Food and herb laboratories boil samples in acid under nitrogen and catch the sulfur dioxide in a receiver.
They want an automatic sulfur dioxide distillation apparatus for several samples, with its own recirculating chiller.

1. 120 sets a year, at a middle price for laboratory equipment.
2. Six samples at once, each a charge of up to 300 g in a 500 mL round flask with 24/29 and 19/26 necks. Flasks and charges weigh 30 N together.
3. Boiling within 25 minutes from cold. Steam must run back to the flask; only gas may go on.
4. Nitrogen arrives by 8 mm tube. Each station needs up to 400 mL/min, set and read separately.
5. Receivers are the customer's tall 100 mL bottles, up to 65 mm across and about 265 mm deep inside, with 24/29 necks. Stir them at 1200 r/min or more with 25 mm bars.
6. There is no tap or drain. Hold the cooling water at 20 °C with all six boiling.
7. Both units stand side by side on a bench 1.8 m by 750 mm, under a shelf at 850 mm. Two people lift the distilling unit, 50 kg at most. The chiller rolls.
8. Supply: 230 V sockets to GB 1002, 16 A each.
9. Acid spills must not reach live parts. Without water flow the heat must go off, even if the controller fails. A kinked hose must not burst glass. A cooling flask must not suck its receiver back.
10. A 30 N tug at the top of the glassware's support must bend nothing.
11. Storage, drained, at −20 to 55 °C.
12. The operator sets a run and leaves; heat and gas stop by themselves.
13. We assemble, wire and test. Local suppliers offer casting, machining, moulding, sheet metal, printing, extrusion, forging, welding, coating, glassblowing, electronics and refrigeration work.

# The design

### What six boiling flasks ask for

A 300 g charge heated by 75 K takes 0.3 × 4.19 × 75 = 94 kJ. A 470 g ceramic heater that runs 500 K hotter stores about 210 kJ more. At 450 W that is 304,000 / 450 = 680 s, or 11 minutes before losses, so I take 450 W a station.

Full power is for the warm-up only. At the boil the duty is capped at half, which should give about 190 W of steam. Six stations then put 1140 W into the water; pump and hoses bring it to about 1200 W. The heaters draw 2700 / 230 = 11.7 A, so one 16 A socket serves them, and the chiller gets its own.

### One row, with the chiller beside it

Each station needs a receiver in front, a flask behind it and a condenser above. One such row is 396 mm deep. Two rows back to back would take 792 mm, more than the bench has. I put six stations in one row at 160 mm pitch, which leaves 18 mm between the 142 mm heater collars.

A chiller under the distilling unit would save width, but its 580 mm plus 734 mm of apparatus passes the shelf, and the joint mass passes 50 kg. It becomes a separate cabinet on four braked castors, joined by two hoses.

The body rises in steps: receivers on a deck at 130 mm, flowmeters on the upright face behind, heaters at 289 mm. A beam on two uprights carries condensers, water and valves.

### Acid above, 650 °C below

A woven heating mantle would soak up acid. I use a glazed, unbroken ceramic bowl. Its 130 mm brim overhangs a 120 mm ceramic kerb, 7.5 mm high, and its lip drips outside and below the joint, so no gap opens upward.

The collar under the bowl pinches the 1 mm stainless deck against the rim of a spun steel can. A sponge ring outside that contact is squeezed from 4 to 2.8 mm by a step in the collar. One stud pulls the stack together through five disc springs, compressed 5 × 0.25 = 1.25 mm in all, so heat does not slacken it. I estimate 300 N cold and 245 N hot, of which the sponge takes 140 N.

A deck 80 K warmer than at assembly grows 497 × 17×10⁻⁶ × 80 = 0.7 mm at each end. Its end lips have 1.5 mm of play on shoulder screws, and its long edges lie in silicone sealant.

### Steam back, gas on, and a way out

Steam and returning condensate share an 8 mm bore that falls 10 degrees or more from condenser to flask. I expect it to flood near 300 W, against 190 W of steam.

If a hose kinks, a silicone duckbill on the gas inlet vents to the rear at about 2.2 kPa. On the 24 mm joint that is 2200 × 0.00045 = 1 N. When power goes, a three-way valve at each station lets air into the cooling flask, and a check valve below it keeps vapour out of the beam.

Nitrogen passes a regulator, a timed valve and a six-way manifold to six needle flowmeters of 0 to 500 mL/min.

### Water for six coils

With the coils in series at 1 L/min the water would warm by 1140 / (4190/60) = 16 K, and the sixth coil would meet most of that. Two rails in the beam, supply and return, join them in parallel. The rails are rigid PVC, since aluminium would corrode beside copper and brass. PVC moves on steel by 0.06 mm per metre and kelvin: 0.48 × 0.06 × 45 = 1.3 mm at the farthest screw. Each rail is fixed at one station and slides 2 mm either way at the others.

A flow switch at the outlet feeds the heater contactor's coil through plain tracks on the controller board. Below 1 L/min the contactor drops without the controller's help.

In the chiller, a copper coil of 0.136 m² wetted surface passes about 0.136 × 500 × 20 = 1360 W, with water at 20 °C and refrigerant at 0 °C. A hot-gas bypass holds the temperature, so the compressor need not cycle.

### Stirring without a shaft seal

A shaft through the deck would need a seal in acid. Instead two magnets turn under the moulded cup, 5 mm below the receiver. With a power number near 1, a 25 mm bar at 1400 r/min takes 1000 × 23.3³ × 0.025⁵ = 0.12 W, or about 0.001 N·m; the motor gives 0.02 N·m, and 0.04 at its peak. Its own bearings carry hub and magnets, 34 g.

The other drives are as light. The pump at 3 L/min and 0.3 bar does 1.5 W of work; at 30% efficiency that is 0.017 N·m, against 0.035 rated. The vent valve's plunger has 4 N against 0.02 N from 5 kPa on its 2.4 mm bore. Fans come matched to their motors, and the needles turn by hand.

### Shapes that suit 120 sets

Housing and cabinet are laser-cut, folded steel, mostly 1 to 1.5 mm: no press tools, whatever the openings. Cups, blocks, combs and cradles come to 720 a year each, so they are moulded, with drafted sides and cored walls. The screen housing and its bezel, 120 each, are printed in nylon.

The uprights are 60 × 40 × 1.5 tube. A 30 N tug at 367 mm gives 11 N·m, or 11,000 / 3970 = 2.8 MPa if one upright takes it all. Its edge stands 2 mm from the side wall, where the 2 mm top rail is welded, and clamp bars spread the screws' pull under that rail.

### Bought parts, cables and hoses

Glass, heaters, motors, valves, compressor, pump, screen and the chiller's controls are bought. The controller board is our own. Heater leads run in glass sleeving along the rear of the heater rail, signal leads along its front. Loads have 2.5 mm pitch plugs and sensors 2.0 mm, so no sensor lead fits a 24 V load header.

Water hoses in the chiller and between the units are silicone, 12 × 8 mm, with ear clamps; those at the condensers are 9 × 6 mm, with spring clamps. Gas tubes before the manifold are polyurethane in push-in fittings.

### Building and reaching it

Electrics and heater rail go on the base first. The housing, with stirrers, flowmeters and beam fitted, is lowered over them. Gas tubes are pushed on through the open top, then cans, deck and bowls follow, and the bowls' nuts are drawn up while the sealant is wet. A rear hatch opens board, relays and heater nuts. On the chiller the filler cap and lid come off first, then two screws free each side panel.

### Check against the brief

- **Volume and price:** processes suit 120 a year; not costed, so the middle price isn't shown until the parts are quoted.
- **Flasks:** met; six 500 mL bowls, 5 N on each, where the springs already press with 245 N or more.
- **Boiling in 25 minutes, steam returned:** 11 minutes before losses; both to be tested.
- **Nitrogen:** met, with an 8 mm push-in inlet and 500 mL/min a station, as long as the delivery tube dips less than 200 mm into the liquid. Deeper than that, the flask's 2 kPa relief opens. The bottles are 265 mm deep, so the buyer must still say how high they are filled; past 200 mm the relief has to open later.
- **Receivers:** they fit, with 73 mm of room and a dip tube that reaches 254 mm down from the neck. The motors turn at 1400 r/min; whether the bars follow is to be tested. A 250 mL conical flask does not fit.
- **Water at 20 °C:** 1360 W against 1200 W, both estimates; to be tested. At 15 °C the coil would pass only 1020 W.
- **Space:** met; about 1555 mm wide, 630 deep with hoses, 734 high. A condenser lifts out upward and needs about 875 mm, so for that the unit is first drawn out from under the shelf.
- **Lifting and rolling:** estimated 35 kg, with hand notches in the base; to be weighed. The chiller rolls; I allow 25 kg, but it may come nearer 30.
- **Sockets:** met; about 12.2 A and 3 A.
- **Spills, kinked hose, suck-back:** provided for; to be tested. The relief blows steam to the rear.
- **Heat off without flow:** met for the whole circuit, by the contactor, though the hot bowls boil on for a while, and how much steam then gets past the standing water must be measured; missed for a single coil. The switch sees only the total, so one blocked coil among six goes unnoticed. Each coil's outlet therefore needs a flow switch of its own that opens when that coil's flow fails, with all six contacts in series in the contactor's coil circuit. One blockage then stops all six stations. Still to be worked out are the flow at which they open, where a coil's share of the pump's 3 L/min is 0.5 L/min, the pressure they cost, and room at the beam for them and their leads.
- **30 N tug:** the tube is ample, at 2.8 MPa against the 235 of S235; the stress in the 2 mm top rail and its weld has to be worked out, then tested.
- **Storage:** the rails have the travel; the whole is to be tested.
- **Unattended run:** provided for; the timer stops heat and gas. The controller's software is to be tested.

There is one more weak spot: no emergency button, only the screen's stop key and the main switch. The main switch cuts heat and gas together, but sits on the left wall, facing the chiller. This stays open: the front needs a latching stop button that breaks the feed of contactor and valves.

At the relief's pressure 1 N lifts a flask adapter that weighs 0.2 N, so the joints on flask and condenser have clips of stainless spring steel, which stand the heat. One fork lies under the socket's bead, the other on a shoulder of the cone. A water hose that slips off would pour over the hot bowls, so each one at the condensers has a spring clamp at both ends; that the glass tails bear it is to be tested.

### Boiling acid with nobody beside it

The coils' flow switches and the stop button aren't yet in the model that follows. They hold up its release.

design.py (build123d, millimetres) builds the pieces and their assembly, and ends with product, the parts list, where each made piece names the folder of its shop programs. Its other words: bodies: what moves as one, the first standing still; joins: how the copies of a body hold; joints: a tree, each at 0 in the pose drawn; cables: drawn only; order: each copy with the way it comes from, and how far; show: about six seconds of the product at work; carries: the load of its use; yearly: how many are made in a year; spec: the ratings, loads, sizes and flows of such a product; drives: what moves each axis. Part 1 of 5:

FILE: design.py
"""Six-station sulfur dioxide distillation apparatus with its recirculating chiller."""

import math

from build123d import *


# Sheet and mouldings
SKIN, PLATE, STOUT = 1, 1.5, 2
BEND_R = 1.5
DRAFT = 1  # on the sides of cups, blocks and combs
WALL, RIB, CORE_R = 2.5, 1.5, 1
CLEAR = {3: 3.4, 4: 4.5, 5: 5.5, 6: 6.6}
PITCH_OF = {3: 0.5, 4: 0.7, 5: 0.8, 6: 1, 8: 1, 9.73: 0.907}
G18 = 9.73  # G1/8, ISO 228
CLINCH = {3: (4.2, 6.3, 1.5), 4: (5.4, 7.9, 2), 5: (6.4, 8.7, 2)}  # hole, body, height
WASHER = 0.5  # toothed, DIN 6797
STUD_FLANGE = 0.8  # of a weld stud, ISO 13918
WELD_PLAY = 0.6  # of a plate that is let into a tube or channel and tacked to one wall
LUG, LUG_H, LUG_SLOT = (2, 6), 1.3, (2.4, 6.4)  # clocks a moulding that has one screw
PLASTIC_PILOT = 2.3  # for 2.9 tapping screws
SHOULDER_D, SHOULDER_HEAD, SHOULDER_THREAD = 6, (10, 2.5), 6  # M4 shoulder screws, on which deck and water rails slide

# Body: x from the middle, y from the nose, z from the bench
WIDTH, DEPTH = 990, 396
HALF = WIDTH / 2
INNER = HALF - SKIN
BACK = DEPTH - SKIN
FOOT_H, BAND_H = 25, 20
FLOOR = FOOT_H + PLATE
GRIP_Y, GRIP_W, GRIP_H = 92, 70, 10
NOSE_Z, NOSE_Y, DECK_Z = 90, 30, 130
STEP_Y, TOP_Z = 175, 286
FLANGE = 22
PITCH = 160
STATIONS = [(k - 2.5) * PITCH for k in range(6)]
BLANKS_X = (-455, -310, -165, 165, 310, 455)
HATCH_X, HATCH_Z, HATCH, HATCH_LAP = 65, 148, (790, 114), 14
FAN_Y, FAN_Z, FAN_SIDE, FAN_T, FAN_PITCH = 272, 198, 80, 25, 71.5
GUARD_RINGS, GUARD_SLOT = (39, 25), 9
WALL_SCREW_Y, WALL_SCREW_Z = 341, 142
SWITCH_Y, SWITCH_Z, SWITCH_CUT = 226, 80, (22, 28.5)

# Heaters
HEATER_Y, WELL, TOP_GAP = 280, 122, 134
DECK_W, DECK_LIP = 148, 19
DECK_PLAY, DECK_HOLE = 1.5, 8.5  # each lip floats so far to either side on its screw's shoulder
DECK_SHOULDER = SKIN + 2 * DECK_PLAY
SEALANT = (6, 2)  # the bead under each long edge of the deck; laid wet, it takes up the 1.2 by which cans and housing may differ in height
DECK_TOP = TOP_Z + SEALANT[1] + SKIN
RAIL_Z, RAIL_L, RAIL_W, RAIL_H = 224, 926, 130, 20
POST_X, POST_W, POST_SCREW_Y = 320, 84, 30
RAIL_SCREW_Z, STAY_W = RAIL_Z - 12, 160
LOOM_X, LOOM_LANE, FLOOR_LANE_Y = (-300, -130, 130, 300), 3.1, 152
CAN_D, CAN_T, CAN_R = 128, 0.6, 5
COLLAR_Z = DECK_TOP - RAIL_Z
CAN_H = COLLAR_Z - SKIN  # the deck lies on the cans' rims
COLLAR_D, COLLAR_FLANGE = 142, 2
COLLAR_FOOT, COLLAR_SPIGOT, COLLAR_PLAY = (124, 130), 4, 1.5
KERB_D, KERB_H, DRIP_W, DRIP_H = 120, 7.5, 2.5, 1.8  # the kerb is twice as high as a puddle can stand on the deck
MICA_T, SPONGE_T, SPONGE_FITTED = 0.5, 4, 2.8  # the step in the collar alone sets the squeeze, 30%
DISC, DISC_COUNT, DISC_FREE, DISC_FITTED = (15, 5.2, 0.6), 5, 1.05, 0.8  # disc springs: 300 N cold, 245 N hot; the sponge takes 140 N
BOWL_D, BOWL_NECK, BOWL_RIM, BOWL_BASE = 130, 112, 3, 20
BOWL_STUD, LEAD_BOSS = 13, 16  # below the rail's top
RIM_Z = COLLAR_Z + KERB_H + MICA_T
BOWL_TOP = RIM_Z + BOWL_RIM
FIBRE_H = COLLAR_Z - COLLAR_SPIGOT - 1
BOWL_BACK = [(0, BOWL_BASE), (40, BOWL_BASE), (BOWL_NECK / 2, 57), (BOWL_NECK / 2, RIM_Z)]
LEAD_X, PROBE_X, CUTOUT_Y, CUTOUT_HOLE, CUTOUT_ROD = -24, 16, 35, 9, 38
HAND_GAP = 64  # in the heat shield, behind each flowmeter

# Glass: ground joints 24/29 and 19/26, ISO 383
BULB_D, BULB_Z, GLASS = 105, 306, 1.8
NECK_H, SIDE_NECK_L, SIDE_NECK_LEAN, SIDE_NECK_TURN = 110, 100, 30, -15
BIG_JOINT, SMALL_JOINT = (24, 29), (18.8, 26)
ADAPTER_H, INLET_H, SEPTUM_BORE = 46, 16, 7
INLET_ROOM, RELIEF_SEAT, RELIEF_TAIL, RELIEF_L, RELIEF_BORE = 12.6, 13, 23, 24, 5.8
COOLER_X, COOLER_Y, COOLER_Z, COOLER_D, COOLER_L, COOLER_TOP, OUTLET_L = 65, 318, 499, 36, 187, 226, 45
PORT_R = 36
VAPOUR_PORT, COLD_PORT, WARM_PORT = (210, 12.5, 10), (180, 21), (45, 171)  # degrees round the jacket, height, degrees of fall
COIL_R, COIL_PITCH, COIL_TURNS, COIL_D, COIL_BORE, COIL_START, COIL_END_R = 10.5, 11, 13.5, 6.4, 4.4, 202.5, 15.5
DELIVERY_D, DELIVERY_L, DELIVERY_CONE, DELIVERY_GRIP = 7, 315, 254, 22
LEANS_RIGHT, LEANS_LEFT = 6, 157
LEANS = (LEANS_RIGHT, LEANS_LEFT, LEANS_RIGHT, LEANS_LEFT, LEANS_RIGHT, LEANS_RIGHT)

# Hoses: outside, bore
GAS_HOSE, INLET_HOSE, GLASS_HOSE, VAPOUR_HOSE, WATER_HOSE = (6, 4), (8, 6), (9, 6), (11, 8), (12, 8)
STRETCH = 1.25  # of a bore over its barbs: silicone then grips with 2 bar
GLASS_TAIL, OLIVE, VAPOUR_TAIL = 6.3, 7.2, STRETCH * VAPOUR_HOSE[1]  # on its olives a hose grips with 1.6 bar
VAPOUR_BORE = VAPOUR_HOSE[1]  # floods at 300 W of steam; a full boil, at half the heater's power, gives 190 W
WATER_BEND = 30  # of pressure hose and level tube
CLAMP_W, CLAMP_T, CLAMP_BITE = 5, 0.6, 0.2  # ear clamps
SPRING_CLAMP_W, SPRING_SEAT = 3, 8.25  # on the condensers' water hoses; at the glass they sit between the olives
PUSH_IN, PUSH_IN_L = INLET_HOSE[0] - 0.2, 14  # a push-in fitting's seal and collet, ISO 14743

# Receivers and stirrers
CUP_Y, CUP_D, CUP_H, CUP_WALL, CUP_FLOOR = 93, 110, 48, 4, 3
SOCKET_OFF, SOCKET_D, SOCKET_BORE, SOCKET_H = 42, 39, 30.4, 127
SOCKET_DRAFT = 0.55  # on tall moulded walls
STIRRER_OFF = 14  # from the cup's axis to the middle of the room beside its socket
STIRRER_Y = CUP_Y + STIRRER_OFF
CUP_SCREW_X, BRACKET_STUD_Y = 42, -12
MOTOR_Z, MOTOR_D, MOTOR_L, MOTOR_BOSS, MOTOR_SCREW_X, SHAFT_D, SHAFT_FLAT = 107, 36, 25, 12, 13, 4, 1.5
BRACKET_L, BRACKET_WELL, BRACKET_W = 100, 60, 44
HUB_Z, HUB_D, HUB_H, HUB_BOSS_D, HUB_BOSS_H = 112, 40, 16, 14, 8
MAGNET_D, MAGNET_H, MAGNET_X = 10, 5, 12
BLOCK_X, BLOCK_L, BLOCK_W, BLOCK_H = -29, 62, 28, 30
BLOCK_Y = HEATER_Y - DECK_W / 2 - BLOCK_W / 2 - 0.5

# Flowmeters and nitrogen
METERS_X = [x + PITCH / 2 for x in STATIONS[:5]] + [465]
METER_Z, METER_PORTS, METER_W, METER_H, METER_TAIL = 160, 76, 25, 112, 18
FLOAT_D, FLOAT_SEAT, FLOAT_RISE = 4, 12, 55
NEEDLE_PITCH = 0.5
GAS_X, GAS_Y, GAS_AXIS = 70, 208, 18
MANIFOLD_L, MANIFOLD_W, MANIFOLD_H, MANIFOLD_PITCH = 140, 25, 30, 20
GAS_VALVE_L = 46
REGULATOR_X, GAS_INLET_X, GAS_PANEL_Z, GAS_PANEL_DEPTH = -40, -150, 53, 20
REGULATOR_NECK, REGULATOR_PORT, REGULATOR_KNOB, BULKHEAD_LEG = 30, 32, 36, 24
BORE = 8  # of manifold and water rails
LANE, TUBE_BEND, FEED_BEND = 7, 12, 15

# Frame
UPRIGHT_X, UPRIGHT_Y, UPRIGHT_W, UPRIGHT_D, UPRIGHT_R = 462, 375, 60, 40, 3
FOOT_PLATE_T, FOOT_SCREW_X, FOOT_SCREW_Y, CLAMP_BAR = 5, 22, 9, (12, 32)
DUCT_OFF, DUCT = (-4, 0.5), (24, 26)
BEAM_Y, BEAM_Z, BEAM_TOP, BEAM_LIP = 350, 568, 653, 18
WATER_RAIL_W, WATER_RAIL_H, WATER_RAIL_END = 34, 20, 440
WATER_RAIL_GAP, RAIL_GROOVE, RAIL_SHOULDER, RAIL_PIN_X = 0.5, (10, 5), 7, 12  # the groove passes the holders' nuts
# Each rail is anchored at one station and slides at the others. PVC gains 0.06 mm a metre and kelvin on steel: 1.3 at the farthest screw, 45 K from assembly.
RAIL_ANCHOR, RAIL_SLIDE = 2, 2
BARB_OPENING, CHECK_OPENING = (21.5, 18.5), (14.5, 11)  # the fittings seat on the rails and don't touch the beam
END_INSET, END_COLLAR, FLOW_SWITCH_L, CHECK_L = 4, 9, 55, 16
BARB_COLLAR, BARB_TAIL = 7, 20
WATER_X, WATER_Y = -8, 376.5
SUPPLY_FACE, RETURN_FACE = BEAM_Z + PLATE + WATER_RAIL_GAP, BEAM_TOP - PLATE - WATER_RAIL_GAP
SUPPLY_Z, RETURN_Z = SUPPLY_FACE + WATER_RAIL_H / 2, RETURN_FACE - WATER_RAIL_H / 2
VALVE_X, VALVE_Y, VALVE_H, VALVE_INLET, PLUNGER_STROKE = 22, 362, 30, 24, 1.5
SWIVEL_D, SWIVEL_NECK, SWIVEL_H = 19, 14, 8
RISER_ROWS = (383, 376)
VALVE_TURN = math.degrees(math.atan2(RISER_ROWS[1] - VALVE_Y, METERS_X[5] - STATIONS[5] - VALVE_X))
COMB_L, COMB_H, COMB_T, COMB_SLOTS, COMB_SLOT, COMB_ROOT = 84, 29, 25, (-24, -2), 9, 16
CRADLE_W, CRADLE_H, CRADLE_T, CRADLE_FOOT, CRADLE_REACH, CRADLE_WEB, CRADLE_SEAT, CRADLE_SCREW_X = 40, 98, 14, 9, 54, 4, 2.5, 8
CLIP_D, CLIP_H, CLIP_MOUTH, CLIP_FOOT, CLIP_SEAT = 50, 14, 35, 30, 7
SEAT_D, SEAT_BORE, SEAT_H = 39.6, COOLER_D + 0.6, 3  # the ring on the cradle that locates the jacket

# Screen pod
POD_W, POD_H, POD_LEAN, POD_Y, POD_Z, POD_WALL = 254, 132, 35, -7, 95, 3
BEZEL_RIM, BEZEL_T, BEZEL_FACE = 6, 13, (206, 104)
SCREEN, SCREEN_GLASS, SCREEN_BOARD = (154, 86), (165, 100), (190, 104)

# Electrics
SINK_X, SINK_Y, SINK_L, SINK_W, SINK_H = -145, 290, 320, 80, 8
RELAYS_X = [SINK_X + (k - 2.5) * 52 for k in range(6)]
RELAY_HOLES, RELAY_H, RELAY_POSTS = 47.6, 23, (12.7, 22)
SUPPLY_X, SUPPLY_Y, SUPPLY_HOLES = 405, 285, (77, 105)
CONTACTOR_X, CONTACTOR_Y, CONTACTOR_H, CONTACTOR_HOLES = -390, 275, 58, 80
BREAKER_X, BREAKER_Z, BREAKER_L, BREAKER_HOLES, BREAKER_CUT = -385, 140, 50, 64, (37, 46)
TERMINAL_L, TERMINAL_W, TERMINAL_H, TERMINAL_PITCH = 40, 24, 30, 12
BUS_X, BUS_Y, BUS_L, BUS_W, BUS_H, BUS_PITCH = (-352, -462), 270, 80, 14, 22, 10  # neutral bar, earth bar
BLADE, BLADE_R, EARTH_BLADE_R, BLADE_L, EARTH_BLADE_L = (1.8, 8.1), 9.5, 11.1, 18, 21  # GB 1002, 16 A
CORD_X, CORD_Z, CH_CORD_X, CH_CORD_Z, PLUG_W = -440, 48, -120, 450, 42
BOARD_X, BOARD_Y, BOARD_L, BOARD_W, BOARD_T, STANDOFF_H = 202, 285, 200, 110, 1.6, 10
BOARD_HOLES = [(x, y) for x in (-95, 0, 95) for y in (-50, 50)]
BOARD_PLUGS = {
    **{f"stirrer {k + 1}": (-78 + 13 * k, -47) for k in range(6)},
    **{f"probe {k + 1}": (-82 + 14 * k, 47) for k in range(6)},
    "relays": (-92, 0), "contactor": (-92, -24), "screen": (18, -47), "gas valve": (40, -47), "pressure": (56, -47),
    "left fan": (70, -47), "right fan": (82, -47), "valves": (92, -10), "supply": (80, 47), "water": (20, 47),
}

# Chiller: x from its middle, y from its front
CHILLER = Pos(-872, -22, 0)
CH_W, CH_D, CH_Z, CH_TOP, LID_H = 350, 490, 70, 580, 20
CH_HALF, CH_FLOOR = CH_W / 2, CH_Z + PLATE
CH_POST, SILL_Z, LINTEL_Z, CH_LIP = 35, 100, 547, 26
LID_PLAY, SILL_GAP, CASTOR_PAD, PAD_T = 1, 3, (64, 44), 3
TONGUE_X, TONGUE_W, TONGUE_SLOT, SILL_W = 153.5, 120, 1.8, 28
VENT, VENT_PITCH, VENT_COUNT, VENT_FIRST = 20, (29, 28), (12, 11), (62, 131)
HANDLE_Y, HANDLE_Z, HANDLE_CUT = 67, 497, (38, 24)
GAUGE_X, GAUGE_Z, GAUGE_D, GAUGE_FLANGE, GAUGE_PCD, GAUGE_L = -119, 516, 62, 85, 76, 24
THERMOSTAT_X, THERMOSTAT_Z, THERMOSTAT_CUT, THERMOSTAT_L = 13, 520, (92, 45), 80  # cut-out to IEC 61554
CAM_X, CAM_Z, CAM_PLATE, CAM_HOLES, CAM_L = 117, 508, 64, 48, 50
LEVEL_X, LEVEL_Z, LEVEL_SLOT = -149, 304, (165, 10)
CASTOR_X, CASTOR_Y, WHEEL_D, WHEEL_W, TRAIL = 138, 28, 50, 18, 22
CASTOR_TURNS = (-75, 10, 90, 90)
TANK_Y, TANK_Z, TANK_D, TANK_H, TANK_LID_T, FOAM = 135, 200, 170, 208, 3, 10
TANK_TOP = TANK_Z + PLATE + TANK_H + TANK_LID_T
STAND_W, STAND_L, STAND_WINDOW = 200, 180, (120, 80)  # over the legs, front to back; between its open ends, which face the side panels
FILLER_D, CAP_D, CAP_H, CAP_TOP = 38, 44, 18, 3
CAP_RING, CAP_GROOVE_D, CAP_GROOVE_W, CAP_GROOVE_Z = 1.5, 40.4, 2, 6
FILLER_LEAD, FILLER_LEAD_ANGLE, FILLER_LEAD_R = 2.5, 15, 0.3  # lead-in for the cap's O-ring, ISO 3601-2
FILLER_TIP_D = FILLER_D - 2 * FILLER_LEAD * math.tan(math.radians(FILLER_LEAD_ANGLE))
NIPPLE_L, NIPPLE_SPIGOT, NIPPLE_COLLAR = 24, 10, (13, 3)
NIPPLE_GROOVE = (8.6, 7, 13)  # diameter, from, to: the clamp draws the hose in behind the barb
DRAW_OFF, LEVEL_TAP, RETURN_TAP, DRAIN_TAP = (-22, 0), (-45, -25), (45, 25), (-46, 38)  # from the tank's axis
SENSOR_TAPS, PROBE_NUT_H = ((5, 46), (-45, 20)), 6.5
PT100_L, LEVEL_PROBE_L = 150, 60  # the level probe comes dry while every turn of the coil, and 90 of the PT100, are still under water
# Six stations at a full boil, the pump and the hoses put 1200 W into the water. With the water at 20 C and the refrigerant at 0 C the compressor
# moves 1500 W, and the coil's 0.136 m2 that are wet at the lowest level pass 1360 W even at the 500 W/m2K of still water; the return jet stirs the tank.
EVAP_R, EVAP_D, EVAP_WALL, EVAP_PITCH, EVAP_TURNS, EVAP_BEND, EVAP_RUN, EVAP_GRIP = 64, 8, 1, 11, 13, 25, 60, 18
EVAP_Z, EVAP_TOP = TANK_Z + 10, TANK_TOP + 30
EVAP_IN, EVAP_OUT = (EVAP_BEND, EVAP_R - EVAP_BEND - EVAP_RUN), (-EVAP_GRIP - EVAP_BEND, EVAP_R)
PUMP_X, PUMP_AXIS, PUMP_HOLES = 46, 43, [(x, y) for x in (-38, 38) for y in (55, 85)]  # all four screws stand beside the tank
POT_Y, POT_D, POT_H, POT_PCD, ACCUMULATOR_D, ACCUMULATOR_L = 342, 112, 235, 150, 48, 140
FINS_Z, FINS_W, FINS_T, FINS_HOLES, BIG_FAN_T = 268, 280, 44, 240, 45
FINS_Y, FINS_TOP = CH_D - SKIN - FINS_T / 2, FINS_Z + FINS_W / 2
DISCHARGE_X, LIQUID_X, STUB, LAP = 40, -70, 15, 8
SUCTION_TUBE, DISCHARGE_TUBE = (9.52, 0.7), (6, 0.8)  # outside, wall
LINE_BEND, CAPILLARY = 25, 1.3
TEE_L, TEE_BRANCH_Z, TEE_BRANCH = 22, 7, 14
BYPASS_L, BYPASS_BODY, BYPASS_COIL, BYPASS_X = 64, 24, (30, 34), 152
POT_STUB_Z = CH_FLOOR + POT_H + STUB
SUCTION_ROUTE = [(EVAP_OUT[0], y, z) for y, z in ((TANK_Y + EVAP_R, EVAP_TOP - LAP), (TANK_Y + EVAP_R, 485), (POT_Y, 485), (POT_Y, POT_STUB_Z - LAP))]
DISCHARGE_ROUTE = [(DISCHARGE_X, y, z) for y, z in ((POT_Y, POT_STUB_Z - LAP), (POT_Y, 476), (FINS_Y, 476), (FINS_Y, FINS_TOP + STUB + TEE_L - LAP))]
CH_OUT_X, CH_IN_X, CH_PORT_Z, ELBOW = 135, 80, 505, 22
DRAIN_X, DRAIN_Z, DRAIN_H = -108, 110, 10
STARTER_Z, STARTER_L, STARTER_H, STARTER_D = 520, 116, 54, 50
FAN_LEAD_X, FAN_LEAD_Z = -40, 440

X, Y, Z = Vector(1, 0, 0), Vector(0, 1, 0), Vector(0, 0, 1)
UP = (Align.CENTER, Align.CENTER, Align.MIN)
CUT = Mode.SUBTRACT


# Places: each has its z out of the face that the piece seats on

def facing(way, *points):
    """Places at these points with z along way; on upright faces y points up."""
    across = X if abs(way.Z) > 0.99 else Z.cross(way)
    return [Plane(point, across, way).location for point in points]


def behind(places, gap):
    """The same places on the far side of a wall."""
    return [place * Pos(0, 0, -gap) * Rot(180, 0, 0) for place in places]


def within(places, *inner):
    return [place * one for place in places for one in inner]


def corners(length, width, z=0):
    return [Pos(x * length / 2, y * width / 2, z) for x in (-1, 1) for y in (-1, 1)]


def stations(way, x, y, z):
    return facing(way, *[(station + x, y, z) for station in STATIONS])


def tip(place, length, x=0, y=0):
    return (place * Pos(x, y, length)).position


def radial(angle, z, fall=0):
    return Pos(0, 0, z) * Rot(0, 0, angle) * Rot(0, 90 + fall, 0)


FEET = facing(-Z, *[(x, y, FOOT_H) for x in (-440, 440) for y in (42, DEPTH - 32)])
BASE_SCREWS = facing(-Z, *[(x, 13, FOOT_H) for x in (-300, 0, 300)], *[(s * (HALF - 13), y, FOOT_H) for s in (-1, 1) for y in (150, 365)],
                     *[(x, DEPTH - 13, FOOT_H) for x in (-300, 0, 300)])
SIDE_FANS = [Plane((s * INNER, FAN_Y, FAN_Z), s * Y, -s * X).location for s in (-1, 1)]
FAN_SCREWS = behind(within(SIDE_FANS, *corners(FAN_PITCH, FAN_PITCH)), SKIN)
DECK_SCREWS = [place for s in (-1, 1) for place in facing(s * X, (s * (HALF + DECK_SHOULDER), HEATER_Y, TOP_Z - 9))]
DECK_EARTH = facing(-Z, (17 - HALF, HEATER_Y + 10, DECK_TOP - SKIN))[0] * Rot(0, 0, -90)
COVER_SCREWS = facing(Y, *[(s * (HALF - 13), DEPTH, z) for s in (-1, 1) for z in (60, 230)], *[(x, DEPTH, TOP_Z - 14) for x in (-300, 0, 300)])
HATCH_PLACE = facing(Y, (HATCH_X, DEPTH, HATCH_Z))
HATCH_SCREWS = within(HATCH_PLACE, *[Pos((k - 1.5) * 255, s * (HATCH[1] + HATCH_LAP) / 2, SKIN) for k in range(4) for s in (-1, 1)])
MAIN_SWITCH = facing(-X, (-HALF, SWITCH_Y, SWITCH_Z))
WALL_CLIP = facing(-X, (INNER, WALL_SCREW_Y, WALL_SCREW_Z))
BLANKS = facing(Vector(0, NOSE_Z - DECK_Z, NOSE_Y).normalized(), *[(x, NOSE_Y / 2, (NOSE_Z + DECK_Z) / 2) for x in BLANKS_X])
HEATERS = stations(Z, 0, HEATER_Y, RAIL_Z)
HEATER_HOLES = {(0, 0): CLEAR[5], (LEAD_X, 0): 14, (PROBE_X, 0): 7}
CUTOUTS = behind(within(HEATERS, Pos(0, CUTOUT_Y)), PLATE)
POSTS = [Pos(s * POST_X, HEATER_Y, FLOOR) * Rot(0, 0, 90 - 90 * s) for s in (-1, 1)]
POST_FEET = facing(-Z, *[(0, s * POST_SCREW_Y, -PLATE) for s in (-1, 1)])
POST_HEADS = facing(Z, *[(0, s * POST_SCREW_Y, RAIL_Z - FLOOR) for s in (-1, 1)])
SHIELD_Y, RAIL_BACK = HEATER_Y - RAIL_W / 2 - SKIN, HEATER_Y + RAIL_W / 2
SHIELD_SCREWS = facing(-Y, *[(x, SHIELD_Y, RAIL_SCREW_Z) for x in LOOM_X])
SIGNAL_CLIPS, MAINS_CLIPS = (facing(Y, *[(x, y, RAIL_SCREW_Z) for x in LOOM_X]) for y in (SHIELD_Y + SKIN + PLATE, RAIL_BACK))
STAY_SCREWS = facing(Y, *[(s * (STAY_W / 2 - 20), y, z) for y, z in ((RAIL_BACK + PLATE, RAIL_SCREW_Z), (DEPTH, RAIL_Z + 11)) for s in (-1, 1)])
CUPS = stations(Z, 0, CUP_Y, DECK_Z)
CUP_HOLES = [Pos(s * CUP_SCREW_X, STIRRER_OFF, CUP_FLOOR) for s in (-1, 1)]
BRACKET_STUDS = within(stations(Z, 0, STIRRER_Y, DECK_Z), *[Pos(s * CUP_SCREW_X, BRACKET_STUD_Y) for s in (-1, 1)])
MOTORS = stations(Z, 0, STIRRER_Y, MOTOR_Z)
MOTOR_HOLES = [Pos(s * MOTOR_SCREW_X, 0, 0) for s in (-1, 1)]
HUBS = stations(Z, 0, STIRRER_Y, HUB_Z)
HUB_SCREW = radial(90, HUB_BOSS_H / 2)
BLOCKS = stations(Z, BLOCK_X, BLOCK_Y, TOP_Z)
COMBS = stations(-Y, 0, BEAM_Y, BEAM_Z + COMB_H / 2)
BLOCK_LUG, COMB_LUG = facing(-Z, *[((WALL - length) / 2, 0, 0) for length in (BLOCK_L, COMB_L)])
METERS = facing(-Y, *[(x, STEP_Y, METER_Z) for x in METERS_X])
METER_STUBS = within(METERS, Pos(0, 0), Pos(0, METER_PORTS))
FLASKS = stations(Z, 0, HEATER_Y, BULB_Z)
SIDE_NECK = Rot(0, 0, SIDE_NECK_TURN) * Rot(0, SIDE_NECK_LEAN, 0) * Pos(0, 0, SIDE_NECK_L)
INLET_ARM, RELIEF_ARM = radial(90, 8), radial(140, 7)
COOLER = Pos(COOLER_X, COOLER_Y, COOLER_Z)
AT_STATIONS = stations(Z, 0, 0, 0)
UPRIGHTS = facing(Z, (-UPRIGHT_X, UPRIGHT_Y, TOP_Z), (UPRIGHT_X, UPRIGHT_Y, TOP_Z))
BAR_SEATS, BAR_HOLES = facing(-Z, (-FOOT_SCREW_X, 0, 0), (FOOT_SCREW_X, 0, 0)), [Pos(0, s * FOOT_SCREW_Y) for s in (-1, 1)]
CLAMP_BARS = within(within(UPRIGHTS, *BAR_SEATS), Pos(0, 0, STOUT))
FRAME_SCREWS = within(CLAMP_BARS, *BAR_HOLES)
BEAM_SCREWS = facing(Y, *[(x, DEPTH + SKIN, z) for x in (-480, -160, 160, 480) for z in (BEAM_Z + 11, BEAM_TOP - 11)])
COMB_HOLES = stations(-Y, COMB_SLOTS[1], BEAM_Y, SUPPLY_Z)
CRADLE_HOLES = within(stations(-Y, COOLER_X, BEAM_Y, SUPPLY_Z), Pos(-CRADLE_SCREW_X, 0), Pos(CRADLE_SCREW_X, 0))
CLIP_HOLES = stations(-Y, COOLER_X, BEAM_Y, RETURN_Z)
RETURN_HOLES = stations(-Y, COMB_SLOTS[1], BEAM_Y, RETURN_Z)
SUPPLY_PINS = stations(-Y, RAIL_PIN_X, BEAM_Y, SUPPLY_Z)  # under the combs
HOLDER_NUTS = COMB_HOLES + CRADLE_HOLES + CLIP_HOLES
COLD_BARBS = stations(-Z, WATER_X, WATER_Y, SUPPLY_FACE)
WARM_BARBS = stations(Z, WATER_X, WATER_Y, RETURN_FACE)
CHECK_VALVES = stations(-Z, VALVE_X, VALVE_Y, SUPPLY_FACE)
END_BARBS = facing(-X, *[(END_INSET - HALF, WATER_Y, z) for z in (SUPPLY_Z, RETURN_Z)])
FLOW_SWITCH, FLOW_LEAD = END_BARBS[1] * Pos(0, 0, -FLOW_SWITCH_L), facing(-Y, (0, -12, FLOW_SWITCH_L / 2))[0]
RAIL_PLUGS = facing(X, (WATER_RAIL_END, WATER_Y, SUPPLY_Z), (WATER_RAIL_END, WATER_Y, RETURN_Z))
VALVES = within(stations(Z, VALVE_X, VALVE_Y, SUPPLY_Z + WATER_RAIL_H / 2), Rot(0, 0, VALVE_TURN))
SWIVEL_TAIL, SWIVEL_PORT = radial(0, VALVE_INLET), radial(160, VALVE_INLET) * Pos(0, 0, 16)
POD = Pos(0, POD_Y, POD_Z) * Rot(90 - POD_LEAN, 0, 0)
POD_SCREWS = facing(Y, *[(x, SKIN, z) for x in (-119, 119) for z in (46, 76)])
BEZEL_SCREWS = facing(-Z, *[(x, y, -POD_WALL) for x in (-106, 106) for y in (-30, 40)])
SCREEN_SCREWS = behind(corners(178, 92, 2), 0)
POD_GROMMET = facing(-Y, (0, 0, 55))
MANIFOLD = Pos(GAS_X, GAS_Y, FLOOR)
MANIFOLD_OUTLETS = [Pos((k - 2.5) * MANIFOLD_PITCH, 0, MANIFOLD_H) for k in range(6)]
MANIFOLD_ENDS = facing(-X, (-MANIFOLD_L / 2, 0, GAS_AXIS)) + facing(X, (MANIFOLD_L / 2, 0, GAS_AXIS))
MANIFOLD_INLET = facing(Y, (0, MANIFOLD_W / 2, GAS_AXIS))
MANIFOLD_FEET = facing(-Z, (-40, 0, 0), (40, 0, 0))
GAS_VALVE = MANIFOLD * MANIFOLD_INLET[0]
REGULATOR = facing(Y, (REGULATOR_X, DEPTH, GAS_PANEL_Z))[0]
GAS_INLET = facing(Y, (GAS_INLET_X, DEPTH, GAS_PANEL_Z))
UPSTREAM, DOWNSTREAM = radial(0, -GAS_PANEL_DEPTH), radial(180, -GAS_PANEL_DEPTH)
SINK = Pos(SINK_X, SINK_Y, FLOOR)
SINK_FEET = behind(corners(SINK_L - 40, SINK_W - 14), 0)
SINK_SEATS = [Pos(x - SINK_X, 0, SINK_H) for x in RELAYS_X]
RELAY_EARS = [Pos(0, s * RELAY_HOLES / 2) for s in (-1, 1)]
SUPPLY = Pos(SUPPLY_X, SUPPLY_Y, FLOOR)
SUPPLY_FEET = behind(corners(*SUPPLY_HOLES), 0)
CONTACTOR = Pos(CONTACTOR_X, CONTACTOR_Y, FLOOR)
CONTACTOR_EARS = [Pos(0, s * CONTACTOR_HOLES / 2, 3) for s in (-1, 1)]
BREAKER = facing(Y, (BREAKER_X, BACK, BREAKER_Z))[0]
BREAKER_EARS = [Pos(0, s * BREAKER_HOLES / 2) for s in (-1, 1)]
BOARD = Pos(BOARD_X, BOARD_Y, FOOT_H + STANDOFF_H)
STANDOFFS = [BOARD * Pos(x, y, -STANDOFF_H) for x, y in BOARD_HOLES]
CHASSIS_SCREWS = within(POSTS, *POST_FEET) + within(within([SINK], *SINK_FEET) + within([MANIFOLD], *MANIFOLD_FEET), Pos(0, 0, PLATE))
SUPPLY_SCREWS = within(within([SUPPLY], *SUPPLY_FEET), Pos(0, 0, PLATE))
EARTH, CH_EARTH = within([Pos(CORD_X, 270, FLOOR), Pos(-125, 270, CH_FLOOR)], Rot(0, 0, 90))
COVER_EARTH, HOUSING_EARTH, RAIL_EARTH = within(facing(-Y, (CORD_X, BACK, 150), (-400, BACK - STOUT, TOP_Z - 14)) + facing(Y, (CORD_X, RAIL_BACK, RAIL_SCREW_Z)), Rot(0, 0, -90))
GLAND, CH_GLAND = facing(Y, (CORD_X, DEPTH, CORD_Z), (CH_CORD_X, CH_D, CH_CORD_Z))
TERMINALS, CH_TERMINALS = Pos(CORD_X, 343, FLOOR), facing(-Y, (CH_CORD_X, CH_D - SKIN, 515))[0]
TERMINAL_FEET = facing(-Z, (-TERMINAL_PITCH, 0, 0), (TERMINAL_PITCH, 0, 0))
TERMINAL_SCREWS, CH_TERMINAL_SCREWS = (within(within([place], *TERMINAL_FEET), Pos(0, 0, t)) for place, t in ((TERMINALS, PLATE), (CH_TERMINALS, SKIN)))
NEUTRAL_BUS, EARTH_BUS = (Pos(x, BUS_Y, FLOOR) for x in BUS_X)
BUS_WAYS, BUS_FEET = [Pos(0, (k - 3) * BUS_PITCH, BUS_H) for k in range(7)], facing(-Z, *[(0, s * (BUS_L / 2 - 8), 0) for s in (-1, 1)])
BUS_SCREWS = within(within([NEUTRAL_BUS, EARTH_BUS], *BUS_FEET), Pos(0, 0, PLATE))

CASTORS = facing(Z, *[(x, y, CH_Z) for y in (CASTOR_Y, CH_D - CASTOR_Y) for x in (-CASTOR_X, CASTOR_X)])
FORKS = [CHILLER * place * Rot(0, 0, turn) for place, turn in zip(CASTORS, CASTOR_TURNS)]
CH_SIDES = [Pos(0, 0), Pos(0, CH_D) * Rot(0, 0, 180)]
HANDLES = facing(X, (CH_HALF, HANDLE_Y, HANDLE_Z), (CH_HALF, CH_D - HANDLE_Y, HANDLE_Z))
LINTEL_SCREWS = facing(Z, *[(CH_HALF - 18, y, LINTEL_Z + SKIN) for y in (120, CH_D - 120)])
LID_SCREWS = facing(Y, *[(x, CH_D + SKIN, CH_TOP - 12) for x in (-160, 160)]) + facing(-X, (-CH_HALF - SKIN, 20, CH_TOP - 12))
GAUGE, THERMOSTAT, CAM = facing(-Y, (GAUGE_X, 0, GAUGE_Z), (THERMOSTAT_X, 0, THERMOSTAT_Z), (CAM_X, 0, CAM_Z))
GAUGE_EARS = [Rot(0, 0, 120 * k) * Pos(0, GAUGE_PCD / 2, 2) for k in range(3)]
LEVEL_CLIPS = facing(Y, *[(LEVEL_X, SKIN, LEVEL_Z + s * (LEVEL_SLOT[0] / 2 + 14)) for s in (-1, 1)])
TANK = Pos(0, TANK_Y, TANK_Z)
TANK_LID = Pos(0, TANK_Y, TANK_TOP)
TANK_PROBES = [TANK_LID * Pos(*spot, PROBE_NUT_H) for spot in SENSOR_TAPS]
TANK_EARS = corners(STAND_L - 22, STAND_W - 34, PLATE)
STAND_SCREWS = within([Pos(0, TANK_Y, CH_FLOOR)], *corners(STAND_L - 50, STAND_W + 24, PLATE))
NIPPLES = behind([TANK * Pos(*DRAW_OFF), TANK * Pos(*LEVEL_TAP)], 0) + [TANK_LID * Pos(*LEVEL_TAP), TANK_LID * Pos(*RETURN_TAP)] + behind([TANK * Pos(*DRAIN_TAP)], 0)
PUMP = Pos(PUMP_X, TANK_Y, CH_FLOOR) * Rot(0, 0, -90)
PUMP_EARS = [Pos(x, y, 3) for x, y in PUMP_HOLES]
COMPRESSOR = Pos(DISCHARGE_X, POT_Y, CH_FLOOR)
POT_FEET = [Rot(0, 0, 120 * k) * Pos(POT_PCD / 2, 0) for k in range(3)]
POT_EARS = within(POT_FEET, Pos(0, 0, 19))
POT_TERMINALS = Pos(0, -28, POT_H + 20)
ACCUMULATOR = Pos(EVAP_OUT[0] - DISCHARGE_X, 0)
PROCESS_STUB = ACCUMULATOR * radial(180, POT_H - 25)
TEES = [Pos(DISCHARGE_X, FINS_Y, FINS_TOP + STUB), Pos(EVAP_IN[0], TANK_Y + EVAP_IN[1], EVAP_TOP)]  # before the condenser, and after the capillary
TEE_ARM = radial(0, TEE_BRANCH_Z)
BYPASS = TEES[0] * Pos(TEE_BRANCH + BYPASS_L / 2, 0, TEE_BRANCH_Z)
BYPASS_FEET = facing(Y, *[(s * 7, FINS_T / 2, 0) for s in (-1, 1)])
BYPASS_SCREWS = within(within([BYPASS], *BYPASS_FEET), Pos(0, 0, SKIN))
BYPASS_LEAD = facing(-Y, (0, -BYPASS_COIL[0] / 2 - 6, BYPASS_COIL[1]))[0]
BYPASS_ENDS = [tip(BYPASS, 0, BYPASS_L / 2 - LAP), tip(TEES[1] * TEE_ARM, TEE_BRANCH - LAP)]
BYPASS_ROUTE = [BYPASS_ENDS[0], *[Vector(BYPASS_X, end.Y, end.Z) for end in BYPASS_ENDS], BYPASS_ENDS[1]]
BIG_FAN = facing(Y, (0, CH_D, FINS_Z))[0]
BIG_FAN_EARS = corners(FINS_HOLES, FINS_HOLES, 4)
CH_PORTS = facing(Y, (CH_OUT_X, CH_D, CH_PORT_Z), (CH_IN_X, CH_D, CH_PORT_Z))
ELBOW_DOWN = Pos(0, 0, ELBOW) * Rot(90, 0, 0)
DRAIN = facing(Y, (DRAIN_X, CH_D, DRAIN_Z))
CH_GROMMET = facing(Y, (FAN_LEAD_X, CH_D, FAN_LEAD_Z))
STARTER = facing(-Y, (0, CH_D - SKIN, STARTER_Z))[0]
STARTER_FEET = facing(-Z, *[(s * (STARTER_L / 2 - 10), 0, 0) for s in (-1, 1)])
STARTER_SCREWS = within(within([STARTER], *STARTER_FEET), Pos(0, 0, SKIN))


# Features: each works on the part that is being built

def block(x0, x1, y0, y1, z0, z1, mode=Mode.ADD):
    with Locations(((x0 + x1) / 2, (y0 + y1) / 2, (z0 + z1) / 2)):
        Box(abs(x1 - x0), abs(y1 - y0), abs(z1 - z0), mode=mode)


def rod(d, z0, z1, places=(Pos(),), mode=Mode.ADD):
    with Locations(*within(places, Pos(0, 0, z0))):
        Cylinder(d / 2, z1 - z0, align=UP, mode=mode)


def slab(length, width, z0, z1, radius=0, places=(Pos(),), mode=Mode.ADD, taper=0):
    with BuildSketch(*[Plane(place).offset(z0) for place in places], mode=Mode.PRIVATE) as outline:
        RectangleRounded(length, width, radius) if radius else Rectangle(length, width)
    extrude(outline.sketch, z1 - z0, taper=taper, mode=mode)


def hexagon(flats, z0, z1, mode=Mode.ADD):
    with BuildSketch(Plane.XY.offset(z0)) as outline:
        RegularPolygon(flats / 2, 6, major_radius=False)
    extrude(outline.sketch, z1 - z0, mode=mode)


def holes(places, d, depth=8):
    rod(d, -depth, 0.5, places, CUT)


def slots(places, length, width, z0, z1):
    with BuildSketch(*[Plane(place).offset(z0) for place in places], mode=Mode.PRIVATE) as outline:
        SlotOverall(length, width)
    extrude(outline.sketch, z1 - z0, mode=CUT)


def drilled(places, d, depth):
    """Blind holes that end in the drill's point."""
    turned((0, 0), (d / 2, 0), (d / 2, -depth), (0, -depth - 0.3 * d), places=places, mode=CUT)


def tapped(places, d, depth):
    rod(d, -depth, 0, places, CUT)
    drilled(places, round(d - PITCH_OF[d], 1), depth + 3 * PITCH_OF[d])


def turned(*outline, places=(Pos(),), mode=Mode.ADD):
    """A round body from its (radius, z) outline."""
    with BuildPart() as body:
        with BuildSketch(Plane.XZ):
            Polygon(*outline, align=None)
        revolve(axis=Axis.Z)
    add([place * body.part for place in places], mode=mode)


def barb(bore, z0, z1, places=(Pos(),)):
    """A tail with two barbs for a hose of this bore."""
    step, crest, root = (z1 - z0) / 4, STRETCH * bore / 2, 0.45 * bore
    turned((0, z0), (crest, z0), (crest, z0 + step), (root, z0 + step), (root, z0 + 2 * step), (crest, z0 + 2 * step),
           (crest, z0 + 3.4 * step), (root, z1), (0, z1), places=places)


def fold(axis, line, t, start, end):
    """Bent sheet along an axis. The metal lies left of the line, which is given in the other two axes."""
    points = [Vector(*point) for point in line]
    ways = [(b - a).normalized() for a, b in zip(points, points[1:])]
    pairs = list(zip([ways[0], *ways], [*ways, ways[-1]]))
    others = [point + Z.cross(a + b) * (t / (1 + a.dot(b))) for point, (a, b) in zip(points, pairs)]
    radius = max(BEND_R, t)
    plane = {"x": Plane.YZ.offset(start), "y": Plane.XZ.offset(-start), "z": Plane.XY.offset(start)}[axis]
    with BuildSketch(plane) as section:
        Polygon(*points, *others[::-1], align=None)
        for point, other, (a, b) in list(zip(points, others, pairs))[1:-1]:
            outside, inside = (point, other) if a.cross(b).Z > 0 else (other, point)
            fillet(section.vertices().sort_by_distance(inside)[0], radius)
            fillet(section.vertices().sort_by_distance(outside)[0], radius + t)
    extrude(section.sketch, end - start, dir={"x": X, "y": Y, "z": Z}[axis])


def tray(x0, x1, y0, y1, bottom, top, t):
    """A plate with four skirts folded down and closed corners."""
    bend = BEND_R + t
    fold("x", [(y1, bottom), (y1, top), (y0, top), (y0, bottom)], t, x0 + bend, x1 - bend)
    fold("y", [(x1, bottom), (x1, top), (x0, top), (x0, bottom)], t, y0 + bend, y1 - bend)
    for y in (y0, y1 - t):
        block(x0, x1, y, y + t, bottom, top - bend - 1)


def piped(path, d, bore):
    with BuildSketch(Plane(path @ 0, z_dir=path % 0)) as section:
        Circle(d / 2)
        Circle(bore / 2, mode=CUT)
    sweep(section.sketch, path)


def routed(size, radius, *points):
    """A tube laid in straights and bends."""
    with BuildPart() as tube:
        with BuildLine() as path:
            FilletPolyline(*points, radius=radius)
        piped(path.wire(), *size)
    return tube.part


def hanging(size, first, last, *via):
    """A hose that hangs between two tails, each given as its place, where the hose begins and where the tail ends."""
    (a, a0, a1), (b, b0, b1) = first, last
    points = [tip(a, a1 + 1), *map(Vector, via), tip(b, b1 + 1)]
    chords = [q - p for p, q in zip(points, points[1:])]
    ways = [a.z_axis.direction, *[(u / u.dot(u) + v / v.dot(v)).normalized() for u, v in zip(chords, chords[1:])], -b.z_axis.direction]
    with BuildPart() as hose:
        with BuildLine() as path:
            Line(tip(a, a0), points[0])
            for p, chord, u, v in zip(points, chords, ways, ways[1:]):  # two tangent arcs from point to point
                along, spread = chord.dot(u + v), 2 * (1 - u.dot(v))
                reach = (math.sqrt(along ** 2 + spread * chord.dot(chord)) - along) / spread
                arc = TangentArc(p, p + (chord + (u - v) * reach) / 2, tangent=u)
                TangentArc(arc @ 1, p + chord, tangent=arc % 1)
            Line(points[-1], tip(b, b0))
        piped(path.wire(), *size)
    return hose.part


def blades(count, hub, reach, z, chord, lean):
    with BuildPart() as blade:
        with Locations(Pos((hub + reach) / 2 - 1, 0, z) * Rot(lean, 0, 0)):
            Box(reach - hub + 8, chord, 1.2)
        rod(2 * reach, z - chord, z + chord, mode=Mode.INTERSECT)
    add([Rot(0, 0, 360 / count * k) * blade.part for k in range(count)])


# Housing

def make_base_tray():
    with BuildPart() as base:
        tray(-HALF, HALF, 0, DEPTH, FLOOR - BAND_H, FLOOR, PLATE)
        grips = facing(X, *[(0, y, FLOOR - BAND_H) for y in (GRIP_Y, DEPTH - GRIP_Y)])
        slab(GRIP_W, 2 * GRIP_H, -WIDTH, WIDTH, 4, grips, CUT)
        holes(FEET, CLINCH[5][0])
        holes(BASE_SCREWS + CHASSIS_SCREWS + TERMINAL_SCREWS + BUS_SCREWS, CLEAR[4])
        holes(SUPPLY_SCREWS, CLEAR[3])
        holes(behind(STANDOFFS, 0), 4.2)
        holes([EARTH], 4)
        holes(within([CONTACTOR], *CONTACTOR_EARS), CLINCH[4][0])
        with BuildSketch(Plane(SINK * Pos(0, -SINK_W))):  # air comes in beside the heat sink
            with GridLocations(12, 1, 20, 1):
                SlotOverall(56, 5, rotation=90)
        extrude(amount=-PLATE, mode=CUT)
    return base.part


BODY_LINE = [(STEP_Y, TOP_Z), (STEP_Y, DECK_Z), (NOSE_Y, DECK_Z), (0, NOSE_Z), (0, FLOOR)]


def make_front_shell():
    with BuildPart() as shell:
        fold("x", [(HEATER_Y - TOP_GAP / 2, TOP_Z), *BODY_LINE, (FLANGE, FLOOR)], SKIN, -INNER, INNER)
        holes(BASE_SCREWS[:3] + BLOCKS, CLINCH[4][0])
        holes(stations(Z, 0, STIRRER_Y, DECK_Z), HUB_D + 16)  # no steel between the magnets and the cup
        holes(BRACKET_STUDS, 3)
        holes(within(CUPS, *CUP_HOLES) + POD_SCREWS, CLEAR[3])
        holes(METER_STUBS, 10.5)
        holes(BLANKS, 6.4)
        holes(POD_GROMMET, 16)
        slab(*LUG_SLOT, 0, SKIN, places=within(BLOCKS, BLOCK_LUG), mode=CUT)
    return shell.part

def side_wall(switch):
    bend = BEND_R + SKIN
    near, far = HEATER_Y - DECK_W / 2 - 1, HEATER_Y + DECK_W / 2 + 1
    with BuildPart() as wall:
        with BuildSketch(Plane.YZ.offset(INNER)) as outline:
            Polygon(*BODY_LINE, (FLANGE, FLOOR), (FLANGE, FLOOR + bend + 2), (FLANGE + 2, FLOOR + bend + 2), (FLANGE + 2, FLOOR + bend),
                    (BACK - bend, FLOOR + bend), (BACK - bend, TOP_Z), (far, TOP_Z), (far, TOP_Z - 2), (near, TOP_Z - 2), (near, TOP_Z), align=None)
            fillet([outline.vertices().sort_by_distance(corner)[0] for corner in BODY_LINE], bend)
        extrude(amount=SKIN)
        fold("y", [(HALF - FLANGE, FLOOR), (HALF, FLOOR), (HALF, FLOOR + FLANGE)], SKIN, FLANGE + 2, BACK - bend)
        fold("z", [(HALF, BACK - FLANGE), (HALF, BACK), (HALF - FLANGE, BACK)], SKIN, FLOOR + bend, TOP_Z - FLANGE - 1)
        with BuildSketch(Plane(SIDE_FANS[1])):  # the fan's guard: two rings of slots on a cross
            for radius in GUARD_RINGS:
                Circle(radius)
                Circle(radius - GUARD_SLOT, mode=CUT)
            Rectangle(FAN_SIDE, 4, mode=CUT)
            Rectangle(4, FAN_SIDE, mode=CUT)
        extrude(amount=-SKIN, mode=CUT)
        holes(FAN_SCREWS[4:], CLEAR[5])
        holes(BASE_SCREWS[5:7] + DECK_SCREWS[1:] + COVER_SCREWS[2:4], CLINCH[4][0])
        if switch:
            slab(*SWITCH_CUT, -WIDTH, 0, places=MAIN_SWITCH, mode=CUT)
        else:
            holes(WALL_CLIP, CLEAR[5])
    return wall.part


def make_right_wall():
    return side_wall(switch=False)


def make_left_wall():
    return mirror(side_wall(switch=True), Plane.YZ)


def make_top_rail():
    with BuildPart() as rail:
        fold("x", [(BACK, TOP_Z - FLANGE), (BACK, TOP_Z), (HEATER_Y + TOP_GAP / 2, TOP_Z)], STOUT, -INNER, INNER)
        holes(COVER_SCREWS[4:], CLINCH[4][0])
        holes(FRAME_SCREWS, CLEAR[5])
        holes([HOUSING_EARTH], 4)
        slab(*DUCT, -STOUT, 0, 3, [UPRIGHTS[1] * Pos(*DUCT_OFF)], CUT)
    return rail.part


def make_heater_deck():
    """Pinched between can and collar all round each well, and sealed to the housing, so that a spill stays outside."""
    edge, low = HALF + DECK_PLAY + SKIN, DECK_TOP - DECK_LIP
    with BuildPart() as deck:
        fold("y", [(edge, low), (edge, DECK_TOP), (-edge, DECK_TOP), (-edge, low)], SKIN, HEATER_Y - DECK_W / 2, HEATER_Y + DECK_W / 2)
        holes(stations(Z, 0, HEATER_Y, DECK_TOP), WELL)
        holes(DECK_SCREWS, DECK_HOLE)
    return deck.part


def make_deck_sealant():
    with BuildPart() as bead:
        slab(2 * INNER, SEALANT[0], 0, SEALANT[1])
    return bead.part


def make_rear_cover():
    with BuildPart() as cover:
        block(-HALF, HALF, BACK, DEPTH, FLOOR + BEND_R + SKIN, TOP_Z - 1)
        fold("x", [(DEPTH - FLANGE, FLOOR), (DEPTH, FLOOR), (DEPTH, FLOOR + FLANGE)], SKIN, FLANGE + 2 - HALF, HALF - FLANGE - 2)
        holes(COVER_SCREWS + STAY_SCREWS[2:] + within(within([BREAKER], *BREAKER_EARS), Pos(0, 0, SKIN)), CLEAR[4])
        slab(*BREAKER_CUT, 0, SKIN, 1, [BREAKER], CUT)
        holes([GLAND], 16.2)
        holes([COVER_EARTH], 4)
        holes(GAS_INLET, 14.2)
        holes([REGULATOR], REGULATOR_NECK + 0.5)
        holes(BASE_SCREWS[7:] + HATCH_SCREWS, CLINCH[4][0])
        slab(*HATCH, -SKIN, 0, 8, HATCH_PLACE, CUT)
    return cover.part


def make_service_hatch():  # opens board, relays and heater nuts with the wiring in place
    with BuildPart() as hatch:
        slab(HATCH[0] + 2 * HATCH_LAP, HATCH[1] + 2 * HATCH_LAP, 0, SKIN, 6, HATCH_PLACE)
        holes(HATCH_SCREWS, CLEAR[4])
        with BuildSketch(Plane(HATCH_PLACE[0])):
            with GridLocations(20, 1, 36, 1):
                SlotOverall(60, 4, rotation=90)
        extrude(amount=SKIN, mode=CUT)
    return hatch.part


def make_pod():
    top, bottom = tip(POD, 0, y=POD_H / 2), tip(POD, 0, y=-POD_H / 2)
    with BuildSketch(Plane.YZ) as wedge:
        Polygon((bottom.Y, bottom.Z), (-10, FLOOR + 1), (top.Y, FLOOR + 1), (top.Y, top.Z), align=None)
    room = offset(wedge.sketch, -POD_WALL, kind=Kind.INTERSECTION)
    with BuildPart() as pod:
        extrude(wedge.sketch, POD_W / 2 - 1, both=True)
        extrude(room, POD_W / 2 - 1 - POD_WALL, both=True, mode=CUT)
        rod(11, -SKIN - 11, 0, POD_SCREWS)
        holes(POD_SCREWS, PLASTIC_PILOT, 13)
        with BuildSketch(Plane.YZ):  # it sits astride the nose
            Polygon(*BODY_LINE[1:], (STEP_Y, FLOOR), align=None)
        extrude(amount=POD_W, both=True, mode=CUT)
        slab(SCREEN_BOARD[0] + 4, SCREEN_BOARD[1] + 4, -POD_WALL - 0.5, 1, 3, [POD], CUT)
        holes(within([POD], *BEZEL_SCREWS), CLEAR[3])
    return pod.part


def make_bezel():
    with BuildPart() as bezel:
        with BuildSketch(Plane.XY.offset(BEZEL_RIM)):
            RectangleRounded(POD_W, POD_H, 3)
        with BuildSketch(Plane.XY.offset(BEZEL_T)):
            RectangleRounded(*BEZEL_FACE, 3)
        loft()
        slab(POD_W, POD_H, 0, BEZEL_RIM, 3)
        slab(SCREEN[0] + 1, SCREEN[1] + 1, 0, BEZEL_T, mode=CUT)
        slab(SCREEN_GLASS[0] + 1, SCREEN_GLASS[1] + 1, 0, BEZEL_T - 2, mode=CUT)
        slab(SCREEN_BOARD[0] + 1, SCREEN_BOARD[1] + 1, 0, 2 + BOARD_T, mode=CUT)
        holes(SCREEN_SCREWS, PLASTIC_PILOT, 9)
        holes(BEZEL_SCREWS, PLASTIC_PILOT, POD_WALL + 7.5)
    return bezel.part


# Heaters

def make_rail_post():
    high = RAIL_Z - PLATE - FLOOR
    with BuildPart() as post:
        fold("y", [(-9, 0), (14, 0), (14, high), (-9, high)], STOUT, -POST_W / 2, POST_W / 2)
        slab(POST_W - 40, high - 40, 0, 20, 12, facing(X, (0, 0, high / 2)), CUT)  # air passes here
        holes(POST_FEET + POST_HEADS, CLINCH[4][0])
    return post.part


def make_heater_rail():
    near, far = HEATER_Y - RAIL_W / 2, HEATER_Y + RAIL_W / 2
    with BuildPart() as rail:
        fold("x", [(far, RAIL_Z - RAIL_H), (far, RAIL_Z), (near, RAIL_Z), (near, RAIL_Z - RAIL_H)], PLATE, -RAIL_L / 2, RAIL_L / 2)
        for spot, d in HEATER_HOLES.items():
            holes(within(HEATERS, Pos(*spot)), d)
        holes(CUTOUTS, CLINCH[4][0])
        holes(SHIELD_SCREWS, CLEAR[5])
        holes(MAINS_CLIPS, CLINCH[5][0])
        holes(STAY_SCREWS[:2], CLINCH[4][0])
        holes([RAIL_EARTH], 4)
        holes(within(POSTS, *POST_HEADS), CLEAR[4])
    return rail.part


def make_rail_stay():  # braces the heater rail sideways against the rear cover
    with BuildPart() as stay:
        fold("x", [(RAIL_BACK + PLATE, RAIL_Z - RAIL_H), (RAIL_BACK + PLATE, RAIL_Z - PLATE), (BACK, RAIL_Z - PLATE), (BACK, RAIL_Z + RAIL_H)], PLATE, -STAY_W / 2, STAY_W / 2)
        holes(STAY_SCREWS[:2], CLEAR[4])
        holes(STAY_SCREWS[2:], CLINCH[4][0])
    return stay.part


def make_heat_shield():
    low, high = RAIL_Z - RAIL_H + 2, TOP_Z - 6
    with BuildPart() as shield:
        slab(RAIL_L, high - low, 0, SKIN, 3, facing(Y, (0, SHIELD_Y, (low + high) / 2)))
        slab(HAND_GAP, 2 * (high - RAIL_Z), 0, SKIN, 8, facing(Y, *[(x, SHIELD_Y, high) for x in METERS_X]), CUT)
        holes(SHIELD_SCREWS, CLEAR[5])
    return shield.part


def make_heater_can():
    with BuildPart() as can:
        rod(CAN_D, 0, CAN_H)
        fillet(can.edges().sort_by(Axis.Z)[0], CAN_R + CAN_T)
        offset(amount=-CAN_T, openings=can.faces().sort_by(Axis.Z)[-1])
        for spot, d in {**HEATER_HOLES, (0, CUTOUT_Y): CUTOUT_HOLE}.items():
            holes([Pos(*spot, CAN_T)], d)
    return can.part


def make_insulation_cup():
    with BuildPart() as cup:
        rod(CAN_D - 2 * CAN_T - 0.4, CAN_T, FIBRE_H)
        fillet(cup.edges().sort_by(Axis.Z)[0], CAN_R + 1)
        turned(*BOWL_BACK, (0, RIM_Z), mode=CUT)
        for spot, d in HEATER_HOLES.items():
            rod(d, 0, CAN_H, [Pos(*spot)], CUT)
        rod(CUTOUT_HOLE, 0, 6, [Pos(0, CUTOUT_Y)], CUT)
        rod(4, 0, CAN_H, [Pos(0, CUTOUT_Y)], CUT)
    return cup.part


def make_heater_bowl():
    """Glazed and unbroken; its wire lies under the flask. The unheated brim roofs the collar's kerb, and its lip drips outside and below that joint."""
    r, mouth, lip = BOWL_D / 2, BULB_D / 2, RIM_Z - DRIP_H
    with BuildPart() as bowl:
        turned(*BOWL_BACK, (r - DRIP_W, RIM_Z), (r - DRIP_W, lip), (r, lip), (r, BOWL_TOP - 2), (r - 2, BOWL_TOP - 0.5),
               (mouth + 1, BOWL_TOP), (mouth - 2, RIM_Z), (0, RIM_Z))  # the flare seats a 500 mL flask
        with Locations((0, 0, BULB_Z - RAIL_Z)):
            Sphere(BULB_D / 2, mode=CUT)
        rod(5, -BOWL_STUD, BOWL_BASE)
        rod(12, -LEAD_BOSS, BOWL_BASE, [Pos(LEAD_X, 0)])  # both leads are potted in this boss, and leave it sleeved
        rod(4, BOWL_BASE, BOWL_BASE + 8, [Pos(PROBE_X, 0)], CUT)
        rod(4, BOWL_BASE, CUTOUT_ROD, [Pos(0, CUTOUT_Y)], CUT)
    return bowl.part
